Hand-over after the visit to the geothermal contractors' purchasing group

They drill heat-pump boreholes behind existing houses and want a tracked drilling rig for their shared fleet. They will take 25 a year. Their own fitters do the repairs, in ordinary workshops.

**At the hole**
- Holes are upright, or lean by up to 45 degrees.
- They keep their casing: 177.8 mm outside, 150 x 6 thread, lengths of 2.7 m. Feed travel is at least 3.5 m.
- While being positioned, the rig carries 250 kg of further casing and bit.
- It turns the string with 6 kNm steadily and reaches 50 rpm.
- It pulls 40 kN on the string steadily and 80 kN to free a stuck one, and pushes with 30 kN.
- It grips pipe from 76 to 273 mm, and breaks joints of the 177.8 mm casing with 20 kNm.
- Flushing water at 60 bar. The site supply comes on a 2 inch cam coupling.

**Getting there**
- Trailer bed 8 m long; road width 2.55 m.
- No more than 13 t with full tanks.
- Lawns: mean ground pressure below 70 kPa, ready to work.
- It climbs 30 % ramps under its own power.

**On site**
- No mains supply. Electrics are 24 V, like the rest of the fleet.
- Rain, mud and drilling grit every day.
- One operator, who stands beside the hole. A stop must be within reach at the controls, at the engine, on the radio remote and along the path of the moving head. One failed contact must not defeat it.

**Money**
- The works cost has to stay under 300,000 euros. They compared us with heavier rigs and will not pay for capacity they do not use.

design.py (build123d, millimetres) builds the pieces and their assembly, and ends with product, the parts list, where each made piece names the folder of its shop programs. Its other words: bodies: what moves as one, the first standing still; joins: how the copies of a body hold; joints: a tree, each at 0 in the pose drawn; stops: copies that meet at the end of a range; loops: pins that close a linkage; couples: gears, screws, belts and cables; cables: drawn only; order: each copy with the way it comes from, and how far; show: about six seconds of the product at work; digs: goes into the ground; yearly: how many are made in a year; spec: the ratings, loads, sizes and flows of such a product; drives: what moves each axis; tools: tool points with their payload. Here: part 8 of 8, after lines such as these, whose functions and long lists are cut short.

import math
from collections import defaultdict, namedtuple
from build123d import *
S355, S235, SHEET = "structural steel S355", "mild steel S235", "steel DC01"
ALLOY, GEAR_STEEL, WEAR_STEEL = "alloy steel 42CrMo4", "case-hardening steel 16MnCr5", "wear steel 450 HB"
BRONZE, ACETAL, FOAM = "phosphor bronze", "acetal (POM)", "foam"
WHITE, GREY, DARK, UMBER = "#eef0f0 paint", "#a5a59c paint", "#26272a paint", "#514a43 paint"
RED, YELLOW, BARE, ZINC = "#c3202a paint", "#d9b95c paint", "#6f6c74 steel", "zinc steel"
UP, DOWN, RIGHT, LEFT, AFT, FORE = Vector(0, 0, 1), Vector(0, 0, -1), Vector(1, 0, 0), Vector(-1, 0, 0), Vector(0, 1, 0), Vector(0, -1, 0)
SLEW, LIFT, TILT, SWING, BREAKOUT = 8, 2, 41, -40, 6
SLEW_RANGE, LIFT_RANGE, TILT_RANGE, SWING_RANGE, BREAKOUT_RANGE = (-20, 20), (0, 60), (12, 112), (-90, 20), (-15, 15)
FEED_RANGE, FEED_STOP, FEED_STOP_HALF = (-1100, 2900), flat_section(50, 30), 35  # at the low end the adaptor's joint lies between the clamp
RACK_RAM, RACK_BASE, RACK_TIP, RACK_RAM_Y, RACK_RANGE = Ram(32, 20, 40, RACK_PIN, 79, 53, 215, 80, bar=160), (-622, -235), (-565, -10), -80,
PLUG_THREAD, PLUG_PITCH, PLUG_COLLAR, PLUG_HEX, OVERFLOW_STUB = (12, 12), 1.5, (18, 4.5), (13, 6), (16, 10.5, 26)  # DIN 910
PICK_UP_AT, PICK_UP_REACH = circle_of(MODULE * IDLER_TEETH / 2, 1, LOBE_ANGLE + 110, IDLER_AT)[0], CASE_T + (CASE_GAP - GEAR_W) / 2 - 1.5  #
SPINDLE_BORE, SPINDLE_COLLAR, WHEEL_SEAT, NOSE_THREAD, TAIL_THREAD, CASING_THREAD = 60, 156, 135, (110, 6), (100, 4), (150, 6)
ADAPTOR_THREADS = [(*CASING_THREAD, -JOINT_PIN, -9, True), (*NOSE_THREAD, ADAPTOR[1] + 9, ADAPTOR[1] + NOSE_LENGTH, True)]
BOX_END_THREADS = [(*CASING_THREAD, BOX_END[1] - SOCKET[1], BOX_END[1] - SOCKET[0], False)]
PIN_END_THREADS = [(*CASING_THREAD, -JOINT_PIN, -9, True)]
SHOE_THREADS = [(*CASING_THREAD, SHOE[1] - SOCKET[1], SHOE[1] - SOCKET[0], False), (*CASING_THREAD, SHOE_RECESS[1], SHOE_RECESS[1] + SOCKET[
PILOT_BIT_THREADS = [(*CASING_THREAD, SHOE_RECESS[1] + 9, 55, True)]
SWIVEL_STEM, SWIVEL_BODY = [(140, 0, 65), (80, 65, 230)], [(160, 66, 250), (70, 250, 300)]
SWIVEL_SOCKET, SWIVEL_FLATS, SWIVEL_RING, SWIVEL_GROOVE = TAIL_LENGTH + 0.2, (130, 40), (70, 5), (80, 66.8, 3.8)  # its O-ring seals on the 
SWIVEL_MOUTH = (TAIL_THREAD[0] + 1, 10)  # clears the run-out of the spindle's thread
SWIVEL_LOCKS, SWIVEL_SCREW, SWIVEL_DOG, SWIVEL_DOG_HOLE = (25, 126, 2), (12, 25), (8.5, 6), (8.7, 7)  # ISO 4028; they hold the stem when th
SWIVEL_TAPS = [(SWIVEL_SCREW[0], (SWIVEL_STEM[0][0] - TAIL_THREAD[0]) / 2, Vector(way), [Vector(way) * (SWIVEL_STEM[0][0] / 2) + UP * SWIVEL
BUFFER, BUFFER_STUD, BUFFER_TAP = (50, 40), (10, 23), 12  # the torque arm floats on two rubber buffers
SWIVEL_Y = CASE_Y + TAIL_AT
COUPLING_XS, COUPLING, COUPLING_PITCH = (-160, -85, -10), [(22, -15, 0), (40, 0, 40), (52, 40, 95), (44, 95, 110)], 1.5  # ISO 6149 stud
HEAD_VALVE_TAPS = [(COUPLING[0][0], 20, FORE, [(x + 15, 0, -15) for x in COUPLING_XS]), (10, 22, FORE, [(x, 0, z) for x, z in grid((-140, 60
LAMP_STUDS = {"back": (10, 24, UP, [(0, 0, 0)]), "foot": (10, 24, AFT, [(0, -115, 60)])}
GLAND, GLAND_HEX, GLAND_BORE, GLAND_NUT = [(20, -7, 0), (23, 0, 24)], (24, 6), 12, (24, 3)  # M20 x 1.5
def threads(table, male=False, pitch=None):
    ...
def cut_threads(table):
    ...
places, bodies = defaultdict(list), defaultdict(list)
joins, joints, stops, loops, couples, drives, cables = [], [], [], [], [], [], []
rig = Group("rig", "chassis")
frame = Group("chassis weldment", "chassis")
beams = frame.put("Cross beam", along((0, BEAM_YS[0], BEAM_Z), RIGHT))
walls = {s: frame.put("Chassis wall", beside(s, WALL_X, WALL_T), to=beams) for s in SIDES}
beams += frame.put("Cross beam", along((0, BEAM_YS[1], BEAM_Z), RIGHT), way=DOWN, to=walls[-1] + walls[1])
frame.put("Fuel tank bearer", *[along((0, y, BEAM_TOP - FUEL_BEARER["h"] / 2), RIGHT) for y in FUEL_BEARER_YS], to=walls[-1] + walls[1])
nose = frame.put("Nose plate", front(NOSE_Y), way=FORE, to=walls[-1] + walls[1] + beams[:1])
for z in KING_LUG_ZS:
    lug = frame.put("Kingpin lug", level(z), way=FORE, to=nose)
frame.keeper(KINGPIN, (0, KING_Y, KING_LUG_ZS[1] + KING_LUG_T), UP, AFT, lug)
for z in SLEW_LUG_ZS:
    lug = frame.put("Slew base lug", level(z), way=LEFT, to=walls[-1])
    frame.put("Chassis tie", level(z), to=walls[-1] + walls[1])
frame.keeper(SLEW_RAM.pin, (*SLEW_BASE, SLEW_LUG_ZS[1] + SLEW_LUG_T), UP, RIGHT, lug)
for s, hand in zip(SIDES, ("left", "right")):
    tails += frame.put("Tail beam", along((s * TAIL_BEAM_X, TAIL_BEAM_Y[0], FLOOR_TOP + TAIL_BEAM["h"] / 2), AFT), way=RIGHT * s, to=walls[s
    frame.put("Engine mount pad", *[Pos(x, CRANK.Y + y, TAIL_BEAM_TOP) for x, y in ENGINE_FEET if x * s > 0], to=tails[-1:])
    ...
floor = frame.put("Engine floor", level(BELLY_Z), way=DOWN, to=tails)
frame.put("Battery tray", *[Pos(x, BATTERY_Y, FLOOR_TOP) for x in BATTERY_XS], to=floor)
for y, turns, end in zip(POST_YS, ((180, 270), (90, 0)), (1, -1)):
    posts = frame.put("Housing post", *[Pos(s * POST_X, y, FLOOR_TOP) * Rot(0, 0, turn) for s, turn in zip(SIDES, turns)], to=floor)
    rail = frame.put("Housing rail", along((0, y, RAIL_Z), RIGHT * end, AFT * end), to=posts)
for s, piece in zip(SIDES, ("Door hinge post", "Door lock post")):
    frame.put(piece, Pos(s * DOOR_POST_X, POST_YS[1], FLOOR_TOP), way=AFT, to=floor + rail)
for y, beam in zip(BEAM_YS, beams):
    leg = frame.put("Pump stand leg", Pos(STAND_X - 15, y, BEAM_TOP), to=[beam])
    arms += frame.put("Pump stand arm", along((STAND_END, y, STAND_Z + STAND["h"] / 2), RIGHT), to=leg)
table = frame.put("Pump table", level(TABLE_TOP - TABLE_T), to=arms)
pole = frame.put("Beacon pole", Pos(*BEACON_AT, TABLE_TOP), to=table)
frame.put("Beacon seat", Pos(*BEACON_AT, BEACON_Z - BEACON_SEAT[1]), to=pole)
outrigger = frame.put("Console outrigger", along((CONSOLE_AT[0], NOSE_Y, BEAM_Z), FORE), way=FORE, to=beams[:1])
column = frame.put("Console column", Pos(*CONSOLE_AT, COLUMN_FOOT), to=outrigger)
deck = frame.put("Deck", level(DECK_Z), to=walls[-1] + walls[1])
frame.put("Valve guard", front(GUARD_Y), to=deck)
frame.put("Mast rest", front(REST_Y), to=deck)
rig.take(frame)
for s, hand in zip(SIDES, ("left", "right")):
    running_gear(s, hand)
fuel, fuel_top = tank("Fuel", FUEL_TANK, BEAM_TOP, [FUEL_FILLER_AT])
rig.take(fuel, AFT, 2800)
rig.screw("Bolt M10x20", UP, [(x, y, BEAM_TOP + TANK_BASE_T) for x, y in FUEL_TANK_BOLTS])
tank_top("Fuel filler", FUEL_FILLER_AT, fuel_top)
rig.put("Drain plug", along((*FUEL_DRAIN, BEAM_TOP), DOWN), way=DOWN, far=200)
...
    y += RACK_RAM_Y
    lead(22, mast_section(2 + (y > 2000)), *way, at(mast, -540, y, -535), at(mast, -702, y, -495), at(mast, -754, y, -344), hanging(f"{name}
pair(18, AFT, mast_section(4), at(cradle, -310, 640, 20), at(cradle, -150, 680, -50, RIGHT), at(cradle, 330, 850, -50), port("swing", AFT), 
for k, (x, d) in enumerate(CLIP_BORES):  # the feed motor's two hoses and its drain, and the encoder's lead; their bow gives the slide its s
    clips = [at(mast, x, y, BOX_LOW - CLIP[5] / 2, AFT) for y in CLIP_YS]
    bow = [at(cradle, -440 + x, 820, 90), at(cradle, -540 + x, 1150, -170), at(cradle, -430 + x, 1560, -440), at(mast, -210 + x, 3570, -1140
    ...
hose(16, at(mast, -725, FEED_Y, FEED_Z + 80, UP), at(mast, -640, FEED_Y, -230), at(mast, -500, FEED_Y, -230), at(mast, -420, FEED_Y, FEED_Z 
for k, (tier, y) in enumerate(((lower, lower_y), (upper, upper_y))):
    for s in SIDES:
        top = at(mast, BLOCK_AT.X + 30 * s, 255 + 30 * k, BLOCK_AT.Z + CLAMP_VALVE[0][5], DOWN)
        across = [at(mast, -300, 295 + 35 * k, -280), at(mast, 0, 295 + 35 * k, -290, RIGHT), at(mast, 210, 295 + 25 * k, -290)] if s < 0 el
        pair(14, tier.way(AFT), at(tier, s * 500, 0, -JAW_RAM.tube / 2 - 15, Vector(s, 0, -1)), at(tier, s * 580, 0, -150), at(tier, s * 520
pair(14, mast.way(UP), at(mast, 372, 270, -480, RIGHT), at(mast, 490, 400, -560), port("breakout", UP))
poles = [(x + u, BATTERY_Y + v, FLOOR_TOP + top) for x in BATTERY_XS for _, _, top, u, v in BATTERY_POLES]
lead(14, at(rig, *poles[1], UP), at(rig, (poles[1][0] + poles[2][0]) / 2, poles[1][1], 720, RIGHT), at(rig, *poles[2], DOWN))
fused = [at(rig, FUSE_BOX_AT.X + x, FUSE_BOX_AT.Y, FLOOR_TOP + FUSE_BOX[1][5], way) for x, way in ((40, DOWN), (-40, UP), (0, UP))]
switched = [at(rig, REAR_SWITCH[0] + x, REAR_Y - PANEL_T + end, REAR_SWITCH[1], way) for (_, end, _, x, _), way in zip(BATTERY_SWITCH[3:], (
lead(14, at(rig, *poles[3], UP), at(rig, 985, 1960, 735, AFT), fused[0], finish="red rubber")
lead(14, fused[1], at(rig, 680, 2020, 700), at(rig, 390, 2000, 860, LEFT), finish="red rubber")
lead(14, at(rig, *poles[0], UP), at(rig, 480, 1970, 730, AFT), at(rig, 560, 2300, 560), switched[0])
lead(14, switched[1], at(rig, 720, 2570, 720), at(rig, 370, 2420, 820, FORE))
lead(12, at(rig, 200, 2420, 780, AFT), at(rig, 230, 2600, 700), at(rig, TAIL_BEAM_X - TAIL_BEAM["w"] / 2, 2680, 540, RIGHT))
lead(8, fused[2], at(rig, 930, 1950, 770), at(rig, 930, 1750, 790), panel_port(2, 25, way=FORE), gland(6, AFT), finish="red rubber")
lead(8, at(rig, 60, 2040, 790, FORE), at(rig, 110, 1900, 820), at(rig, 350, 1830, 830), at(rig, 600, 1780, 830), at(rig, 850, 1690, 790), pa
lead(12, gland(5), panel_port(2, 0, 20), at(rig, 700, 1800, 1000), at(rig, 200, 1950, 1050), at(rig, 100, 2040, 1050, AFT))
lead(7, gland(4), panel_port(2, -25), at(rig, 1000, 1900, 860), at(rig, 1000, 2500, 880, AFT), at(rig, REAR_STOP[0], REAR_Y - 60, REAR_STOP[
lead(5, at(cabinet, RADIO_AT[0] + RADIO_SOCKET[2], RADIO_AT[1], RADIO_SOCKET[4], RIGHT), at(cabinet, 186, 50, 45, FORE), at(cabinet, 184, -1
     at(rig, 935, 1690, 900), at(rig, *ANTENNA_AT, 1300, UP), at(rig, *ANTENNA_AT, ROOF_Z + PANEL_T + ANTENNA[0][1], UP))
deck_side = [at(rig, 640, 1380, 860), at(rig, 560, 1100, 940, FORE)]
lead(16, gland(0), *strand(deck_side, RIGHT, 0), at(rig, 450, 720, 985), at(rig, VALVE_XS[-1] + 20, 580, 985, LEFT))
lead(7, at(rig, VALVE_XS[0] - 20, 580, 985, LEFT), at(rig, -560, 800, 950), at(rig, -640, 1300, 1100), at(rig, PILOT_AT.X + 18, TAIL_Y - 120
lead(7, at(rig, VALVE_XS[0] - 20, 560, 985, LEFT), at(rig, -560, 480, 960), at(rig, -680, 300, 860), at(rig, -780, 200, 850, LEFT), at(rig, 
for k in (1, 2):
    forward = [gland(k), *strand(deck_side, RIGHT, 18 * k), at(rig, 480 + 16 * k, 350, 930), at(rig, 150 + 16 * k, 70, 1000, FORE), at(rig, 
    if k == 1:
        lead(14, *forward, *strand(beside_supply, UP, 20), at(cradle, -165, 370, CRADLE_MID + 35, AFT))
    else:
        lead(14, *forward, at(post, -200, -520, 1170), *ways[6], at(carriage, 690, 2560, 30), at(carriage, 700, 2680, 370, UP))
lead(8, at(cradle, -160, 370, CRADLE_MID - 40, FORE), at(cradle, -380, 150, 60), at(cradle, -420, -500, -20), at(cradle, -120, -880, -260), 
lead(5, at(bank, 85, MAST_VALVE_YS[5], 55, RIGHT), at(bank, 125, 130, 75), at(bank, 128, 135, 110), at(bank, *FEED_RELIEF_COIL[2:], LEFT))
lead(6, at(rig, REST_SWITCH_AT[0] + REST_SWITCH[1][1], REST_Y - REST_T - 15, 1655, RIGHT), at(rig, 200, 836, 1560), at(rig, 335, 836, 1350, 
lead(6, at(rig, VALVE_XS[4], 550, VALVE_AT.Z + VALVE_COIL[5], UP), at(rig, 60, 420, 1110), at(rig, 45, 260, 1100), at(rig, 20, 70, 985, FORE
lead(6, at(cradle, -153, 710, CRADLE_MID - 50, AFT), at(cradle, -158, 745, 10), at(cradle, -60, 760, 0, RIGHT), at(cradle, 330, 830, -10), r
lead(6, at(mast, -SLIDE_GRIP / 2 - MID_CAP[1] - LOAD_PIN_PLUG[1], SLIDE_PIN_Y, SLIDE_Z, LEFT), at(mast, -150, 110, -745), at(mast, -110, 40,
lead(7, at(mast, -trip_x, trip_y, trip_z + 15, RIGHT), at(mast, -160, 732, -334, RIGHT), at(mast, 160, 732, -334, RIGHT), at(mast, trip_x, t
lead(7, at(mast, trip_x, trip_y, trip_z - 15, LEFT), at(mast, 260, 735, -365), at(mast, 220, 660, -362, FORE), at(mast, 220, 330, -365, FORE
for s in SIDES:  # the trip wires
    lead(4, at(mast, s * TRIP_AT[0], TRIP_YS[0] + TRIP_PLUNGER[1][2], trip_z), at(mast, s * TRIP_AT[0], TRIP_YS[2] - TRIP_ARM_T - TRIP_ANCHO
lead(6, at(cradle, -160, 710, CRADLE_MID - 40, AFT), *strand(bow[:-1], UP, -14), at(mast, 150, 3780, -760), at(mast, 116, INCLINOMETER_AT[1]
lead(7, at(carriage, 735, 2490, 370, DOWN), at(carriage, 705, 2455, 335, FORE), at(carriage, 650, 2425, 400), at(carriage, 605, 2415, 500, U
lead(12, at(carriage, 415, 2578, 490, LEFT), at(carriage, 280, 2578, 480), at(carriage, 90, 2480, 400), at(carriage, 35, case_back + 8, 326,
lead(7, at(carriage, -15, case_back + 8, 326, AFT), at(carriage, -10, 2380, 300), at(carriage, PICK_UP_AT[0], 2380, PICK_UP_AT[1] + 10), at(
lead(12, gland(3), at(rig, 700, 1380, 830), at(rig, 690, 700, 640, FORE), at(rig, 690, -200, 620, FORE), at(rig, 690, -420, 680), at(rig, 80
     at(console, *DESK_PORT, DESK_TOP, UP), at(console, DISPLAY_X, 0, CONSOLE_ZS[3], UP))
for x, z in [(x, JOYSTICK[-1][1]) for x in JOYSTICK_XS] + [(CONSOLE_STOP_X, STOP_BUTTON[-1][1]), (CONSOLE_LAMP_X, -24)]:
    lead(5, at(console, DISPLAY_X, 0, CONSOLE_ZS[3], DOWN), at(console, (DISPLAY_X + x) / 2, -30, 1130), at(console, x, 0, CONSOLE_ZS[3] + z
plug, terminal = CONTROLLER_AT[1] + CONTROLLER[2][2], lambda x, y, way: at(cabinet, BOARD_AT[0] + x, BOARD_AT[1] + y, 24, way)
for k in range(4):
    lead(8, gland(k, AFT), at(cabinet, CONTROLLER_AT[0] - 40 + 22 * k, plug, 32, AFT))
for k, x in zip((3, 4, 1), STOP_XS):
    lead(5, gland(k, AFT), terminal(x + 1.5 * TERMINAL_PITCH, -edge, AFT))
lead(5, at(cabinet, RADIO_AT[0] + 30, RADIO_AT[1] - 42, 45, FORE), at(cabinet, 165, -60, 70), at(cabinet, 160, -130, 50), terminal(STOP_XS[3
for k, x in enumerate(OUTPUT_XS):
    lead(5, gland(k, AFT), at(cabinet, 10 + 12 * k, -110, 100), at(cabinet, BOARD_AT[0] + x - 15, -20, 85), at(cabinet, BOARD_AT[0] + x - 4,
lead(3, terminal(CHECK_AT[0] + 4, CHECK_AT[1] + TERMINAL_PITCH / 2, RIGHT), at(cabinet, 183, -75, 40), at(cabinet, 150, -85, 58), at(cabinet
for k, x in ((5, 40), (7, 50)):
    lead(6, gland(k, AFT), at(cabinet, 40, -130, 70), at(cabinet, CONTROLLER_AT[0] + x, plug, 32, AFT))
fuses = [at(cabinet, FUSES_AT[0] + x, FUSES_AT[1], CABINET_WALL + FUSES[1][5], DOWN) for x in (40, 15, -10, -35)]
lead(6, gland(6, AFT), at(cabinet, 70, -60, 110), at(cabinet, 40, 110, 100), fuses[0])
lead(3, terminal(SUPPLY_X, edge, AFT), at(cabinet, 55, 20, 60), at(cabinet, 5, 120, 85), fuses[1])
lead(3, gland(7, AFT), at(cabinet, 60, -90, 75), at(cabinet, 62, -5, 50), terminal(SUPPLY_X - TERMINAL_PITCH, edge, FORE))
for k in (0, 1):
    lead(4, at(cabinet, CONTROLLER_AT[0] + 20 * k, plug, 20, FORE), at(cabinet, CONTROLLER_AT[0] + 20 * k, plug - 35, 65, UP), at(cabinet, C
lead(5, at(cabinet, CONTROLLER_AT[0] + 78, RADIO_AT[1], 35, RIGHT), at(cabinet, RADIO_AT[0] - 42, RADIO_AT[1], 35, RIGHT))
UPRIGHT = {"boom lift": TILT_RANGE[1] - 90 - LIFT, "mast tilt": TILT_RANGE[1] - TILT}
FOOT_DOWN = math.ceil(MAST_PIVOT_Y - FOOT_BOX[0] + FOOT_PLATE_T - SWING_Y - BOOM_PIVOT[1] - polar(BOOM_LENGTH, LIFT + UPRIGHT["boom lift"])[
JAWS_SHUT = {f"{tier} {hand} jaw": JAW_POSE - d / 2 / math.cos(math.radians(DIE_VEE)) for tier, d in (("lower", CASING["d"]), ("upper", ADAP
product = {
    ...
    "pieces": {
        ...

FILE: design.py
        "Saver adaptor": {"folder": "saver_adaptor", "material": ALLOY, "finish": "#94867f steel", "threads": cut_threads(ADAPTOR_THREADS)},
        "Casing box end": {"folder": "casing_box_end", "material": S355, "finish": "#4c566e steel", "threads": cut_threads(BOX_END_THREADS)},
        "Casing tube": {"folder": "casing_tube", "material": S355, "finish": "#625d6b steel"},
        "Casing pin end": {"folder": "casing_pin_end", "material": S355, "finish": "#8a8fa3 steel", "threads": cut_threads(PIN_END_THREADS)},
        "Casing shoe": {"folder": "casing_shoe", "material": ALLOY, "finish": "#dcc878 paint", "threads": cut_threads(SHOE_THREADS)},
        "Pilot bit": {"folder": "pilot_bit", "material": ALLOY, "finish": YELLOW, "threads": cut_threads(PILOT_BIT_THREADS)},
        "Swivel stem": {"bought": "flushing swivel, 60 mm bore, 60 bar, M100 x 4 left-hand box, with torque arm", "material": "steel", "finish": "steel", "grams": 7300, "threads": threads([(TAIL_THREAD[0], SWIVEL_SOCKET - SWIVEL_MOUTH[1], DOWN, [(0, 0, SWIVEL_MOUTH[1])])], pitch=TAIL_THREAD[1]) + threads(SWIVEL_TAPS)},
        "Swivel body": {"bought": "flushing swivel, 60 mm bore, 60 bar, M100 x 4 left-hand box, with torque arm", "material": "steel", "finish": DARK, "grams": 24000},
        "Swivel O-ring": {"bought": "ORING 70x5"},
        "Swivel lock screw": {"bought": "set screw with dog point ISO 4028 M12 x 25, 45H", "material": "steel", "finish": "blackened steel", "grams": 17, "threads": threads([(SWIVEL_SCREW[0], SWIVEL_SCREW[1] - SWIVEL_DOG[1], DOWN, [(0, 0, 0)])], male=True)},
        "Swivel buffer": {"bought": "rubber buffer 50 x 40, M10 stud and M10 socket", "material": "rubber NBR", "finish": "black rubber", "grams": 170, "threads": threads([(*BUFFER_STUD, UP, [(0, 0, 0)])], male=True) + threads([(BUFFER_STUD[0], BUFFER_TAP, UP, [(0, 0, BUFFER[1])])])},
        "Speed pick-up": {"bought": "inductive speed pick-up 24 V 20 mA, M12 x 1.5, with sealing nut", "material": "steel", "finish": "#c9cdc8 steel", "grams": 80, "threads": threads([(PLUG_THREAD[0], PICK_UP_REACH, UP, [(0, 0, 0)])], male=True, pitch=PLUG_PITCH)},
        "Panel post": {"folder": "panel_post", "material": S355, "finish": WHITE},
        "Valve panel": {"folder": "valve_panel", "material": S355, "finish": WHITE},
        "Head valve block": {"bought": "rotary head manifold with cross-line reliefs and a 24 V 1.2 A valve for its service couplings, 350 bar", "material": "steel", "finish": "#2a2b2f paint", "grams": 60000, "threads": threads(HEAD_VALVE_TAPS[:1], pitch=COUPLING_PITCH) + threads(HEAD_VALVE_TAPS[1:])},
        "Quick coupling": {"bought": "flat-face quick coupling, M22 x 1.5 stud with O-ring, with red dust cap", "material": "steel", "finish": RED, "grams": 450, "threads": threads([(COUPLING[0][0], -COUPLING[0][1], UP, [(0, 0, 0)])], male=True, pitch=COUPLING_PITCH)},
        "Valve hood": {"folder": "valve_hood", "material": SHEET, "finish": WHITE},
        "Head lamp": {"bought": "LED work lamp 24 V 50 W, rear stud", "material": "plastic", "finish": "black plastic", "grams": 1100, "threads": threads([LAMP_STUDS["back"]], male=True)},
        "Console lamp": {"bought": "LED work lamp 24 V 50 W, foot stud", "material": "plastic", "finish": "black plastic", "grams": 1100, "threads": threads([LAMP_STUDS["foot"]], male=True)},
        "Head lamp glass": {"bought": "LED work lamp 24 V 50 W, rear stud", "material": "plastic", "finish": "#b9bcbe plastic", "grams": 80},
        "Console lamp glass": {"bought": "LED work lamp 24 V 50 W, foot stud", "material": "plastic", "finish": "#b9bcbe plastic", "grams": 80},
        "Hose arm": {"folder": "hose_arm", "material": S355, "finish": "#7a5a40 paint"},
        "Hose ring": {"folder": "hose_ring", "material": S355, "finish": WHITE},
        "Console outrigger": {"folder": "console_outrigger", "material": S355, "finish": DARK},
        "Console column": {"folder": "console_column", "material": S355, "finish": DARK},
        "Console lock pin": {"bought": "locking pin 16 x 40 with knob and detent ball", "material": "steel", "finish": ZINC, "grams": 160},
        "Console stop disc": {"folder": "console_stop_disc", "material": S355, "finish": WHITE},
        "Console hub": {"folder": "console_hub", "material": S355, "finish": WHITE},
        "Console arm saddle": {"folder": "console_arm_saddle", "material": S355, "finish": WHITE},
        "Console arm": {"folder": "console_arm", "material": S355, "finish": WHITE},
        "Console arm cap": {"folder": "console_arm_cap", "material": S235, "finish": WHITE},
        "Desk pad": {"folder": "desk_pad", "material": S235, "finish": WHITE},
        "Console grip": {"folder": "console_grip", "material": S235, "finish": WHITE},
        "Console tray": {"folder": "console_tray", "material": SHEET, "finish": WHITE},

        "Cable gland": {"bought": "brass cable gland M20 x 1.5, cable 7 to 13 mm, IP68", "material": "steel", "finish": "nickel", "grams": 47, "threads": threads([(GLAND[0][0], -GLAND[0][1], UP, [(0, 0, 0)])], male=True, pitch=1.5)},
        "Gland nut": {"bought": "lock nut M20 x 1.5 for a cable gland", "material": "steel", "finish": "nickel", "grams": 4, "threads": threads([(GLAND[0][0], GLAND_NUT[1], DOWN, [(0, 0, 0)])], pitch=1.5)},
        "Clinch nut": {"bought": "CLINCH M5"},
        "Console tray face": {"folder": "console_tray_face", "material": SHEET, "finish": WHITE},
        "Console gasket": {"folder": "console_gasket", "material": FOAM, "finish": "black rubber"},
        "Console desk": {"folder": "console_desk", "material": S235, "finish": WHITE},
        "Console band": {"folder": "console_band", "material": SHEET, "finish": WHITE},
        "Console lid": {"folder": "console_lid", "material": SHEET, "finish": WHITE},
        "Console lid face": {"folder": "console_lid_face", "material": SHEET, "finish": WHITE},
        "Console latch": {"bought": "screw-on cover latch, stainless, 120 mm", "material": "steel", "finish": "#8a97a3 steel", "grams": 120},
        "Console rail": {"folder": "console_rail", "material": S235, "finish": WHITE},
        "Rail foot": {"folder": "rail_foot", "material": S235, "finish": WHITE},
        "Joystick": {"bought": "two-axis joystick with panel seal, CAN, 24 V 50 mA", "material": "plastic", "finish": "black plastic", "grams": 600},
        "Display": {"bought": "7 inch display with panel seal, CAN, 24 V 0.5 A", "material": "plastic", "finish": "black plastic", "grams": 900},
        "Bolt M8x12": {"bought": "ISO4017 M8x12"},
        "Bolt M8x16": {"bought": "ISO4017 M8x16"},
        "Bolt M8x20": {"bought": "ISO4017 M8x20"},
        "Bolt M8x60": {"bought": "ISO4017 M8x60"},
        "Bolt M10x16": {"bought": "ISO4017 M10x16"},
        "Bolt M10x20": {"bought": "ISO4017 M10x20"},
        "Bolt M10x25": {"bought": "ISO4017 M10x25"},
        "Bolt M12x30": {"bought": "ISO4017 M12x30"},
        "Bolt M16x40": {"bought": "ISO4017 M16x40"},
        "Bolt M16x45": {"bought": "ISO4017 M16x45"},
        "Bolt M16x50": {"bought": "ISO4017 M16x50"},
        "Bolt M16x60": {"bought": "ISO4017 M16x60"},
        "Bolt M16x100": {"bought": "ISO4017 M16x100"},
        "Bolt M20x40": {"bought": "ISO4017 M20x40"},
        "Bolt M20x50": {"bought": "ISO4017 M20x50"},
        "Bolt M20x55": {"bought": "ISO4017 M20x55"},
        "Bolt M20x100": {"bought": "ISO4017 M20x100"},
        "Button screw M5x10": {"bought": "ISO7380 M5x10"},
        "Button screw M6x10": {"bought": "ISO7380 M6x10"},
        "Button screw M8x12": {"bought": "ISO7380 M8x12"},
        "Cap screw M3x6": {"bought": "ISO4762 M3x6"},
        "Cap screw M5x10": {"bought": "ISO4762 M5x10"},
        "Cap screw M5x12": {"bought": "ISO4762 M5x12"},
        "Cap screw M5x16": {"bought": "ISO4762 M5x16"},
        "Cap screw M6x12": {"bought": "ISO4762 M6x12"},
        "Cap screw M12x16": {"bought": "ISO4762 M12x16"},
        "Cap screw M12x55": {"bought": "ISO4762 M12x55"},
        "Cap screw M12x65": {"bought": "ISO4762 M12x65"},
        "Cap screw M16x40": {"bought": "ISO4762 M16x40"},
        "Cap screw M16x45": {"bought": "ISO4762 M16x45"},
        "Cap screw M16x50": {"bought": "ISO4762 M16x50"},
        "Cap screw M20x80": {"bought": "ISO4762 M20x80"},
        "Sunk screw M12x40": {"bought": "ISO10642 M12x40"},
        "Nut M5": {"bought": "ISO4032 M5"},
        "Nut M8": {"bought": "ISO4032 M8"},
        "Nut M10": {"bought": "ISO4032 M10"},
        "Nut M12": {"bought": "ISO4032 M12"},
        "Nut M16": {"bought": "ISO4032 M16"},
        "Nut M20": {"bought": "ISO4032 M20"},
    },
    "bodies": bodies,
    "joins": joins,
    "joints": joints,
    "stops": stops,
    "loops": loops,
    "couples": couples,
    "drives": drives,
    "tools": [{"on": bit[0], "at": BIT_TIP, "payload_kg": 250}],  # an estimate: a further length of casing, and a rock bit in the smooth tip's place
    "digs": shoe + bit + tube + ["Casing pin end-1"],
    "cables": cables,
    "order": rig.steps,
    "show": [
        {"move": {"left track": 360, "right track": 360, "feed": 1500, "mast slide": 400}, "seconds": 0.8},
        {"move": {"boom slew": -SLEW, "mast swing": -SWING}, "seconds": 0.8},
        {"move": UPRIGHT, "seconds": 1.2},
        {"move": {"mast slide": FOOT_DOWN, "breakout": BREAKOUT_RANGE[0] - BREAKOUT}, "seconds": 0.3},
        {"move": {"rotation": 1080, "feed": FEED_RANGE[0]}, "seconds": 2, "steady": True},
        {"move": JAWS_SHUT, "seconds": 0.4},
        {"move": {"breakout": BREAKOUT_RANGE[1] - BREAKOUT, "lower rod cradle": RACK_RANGE[1], "upper rod cradle": RACK_RANGE[1]}, "seconds": 0.6},
    ],
    "spec": {
        "grams": 10500000,
        "volts": 24,
        "flows": [{"of": "water", "bar": 60, "in": carriage.point((0, SWIVEL_Y + SWIVEL_BODY[1][2] - 5, 0)), "out": BIT_TIP + carriage.way(AFT * 5), "bore": 24}],
    },
}
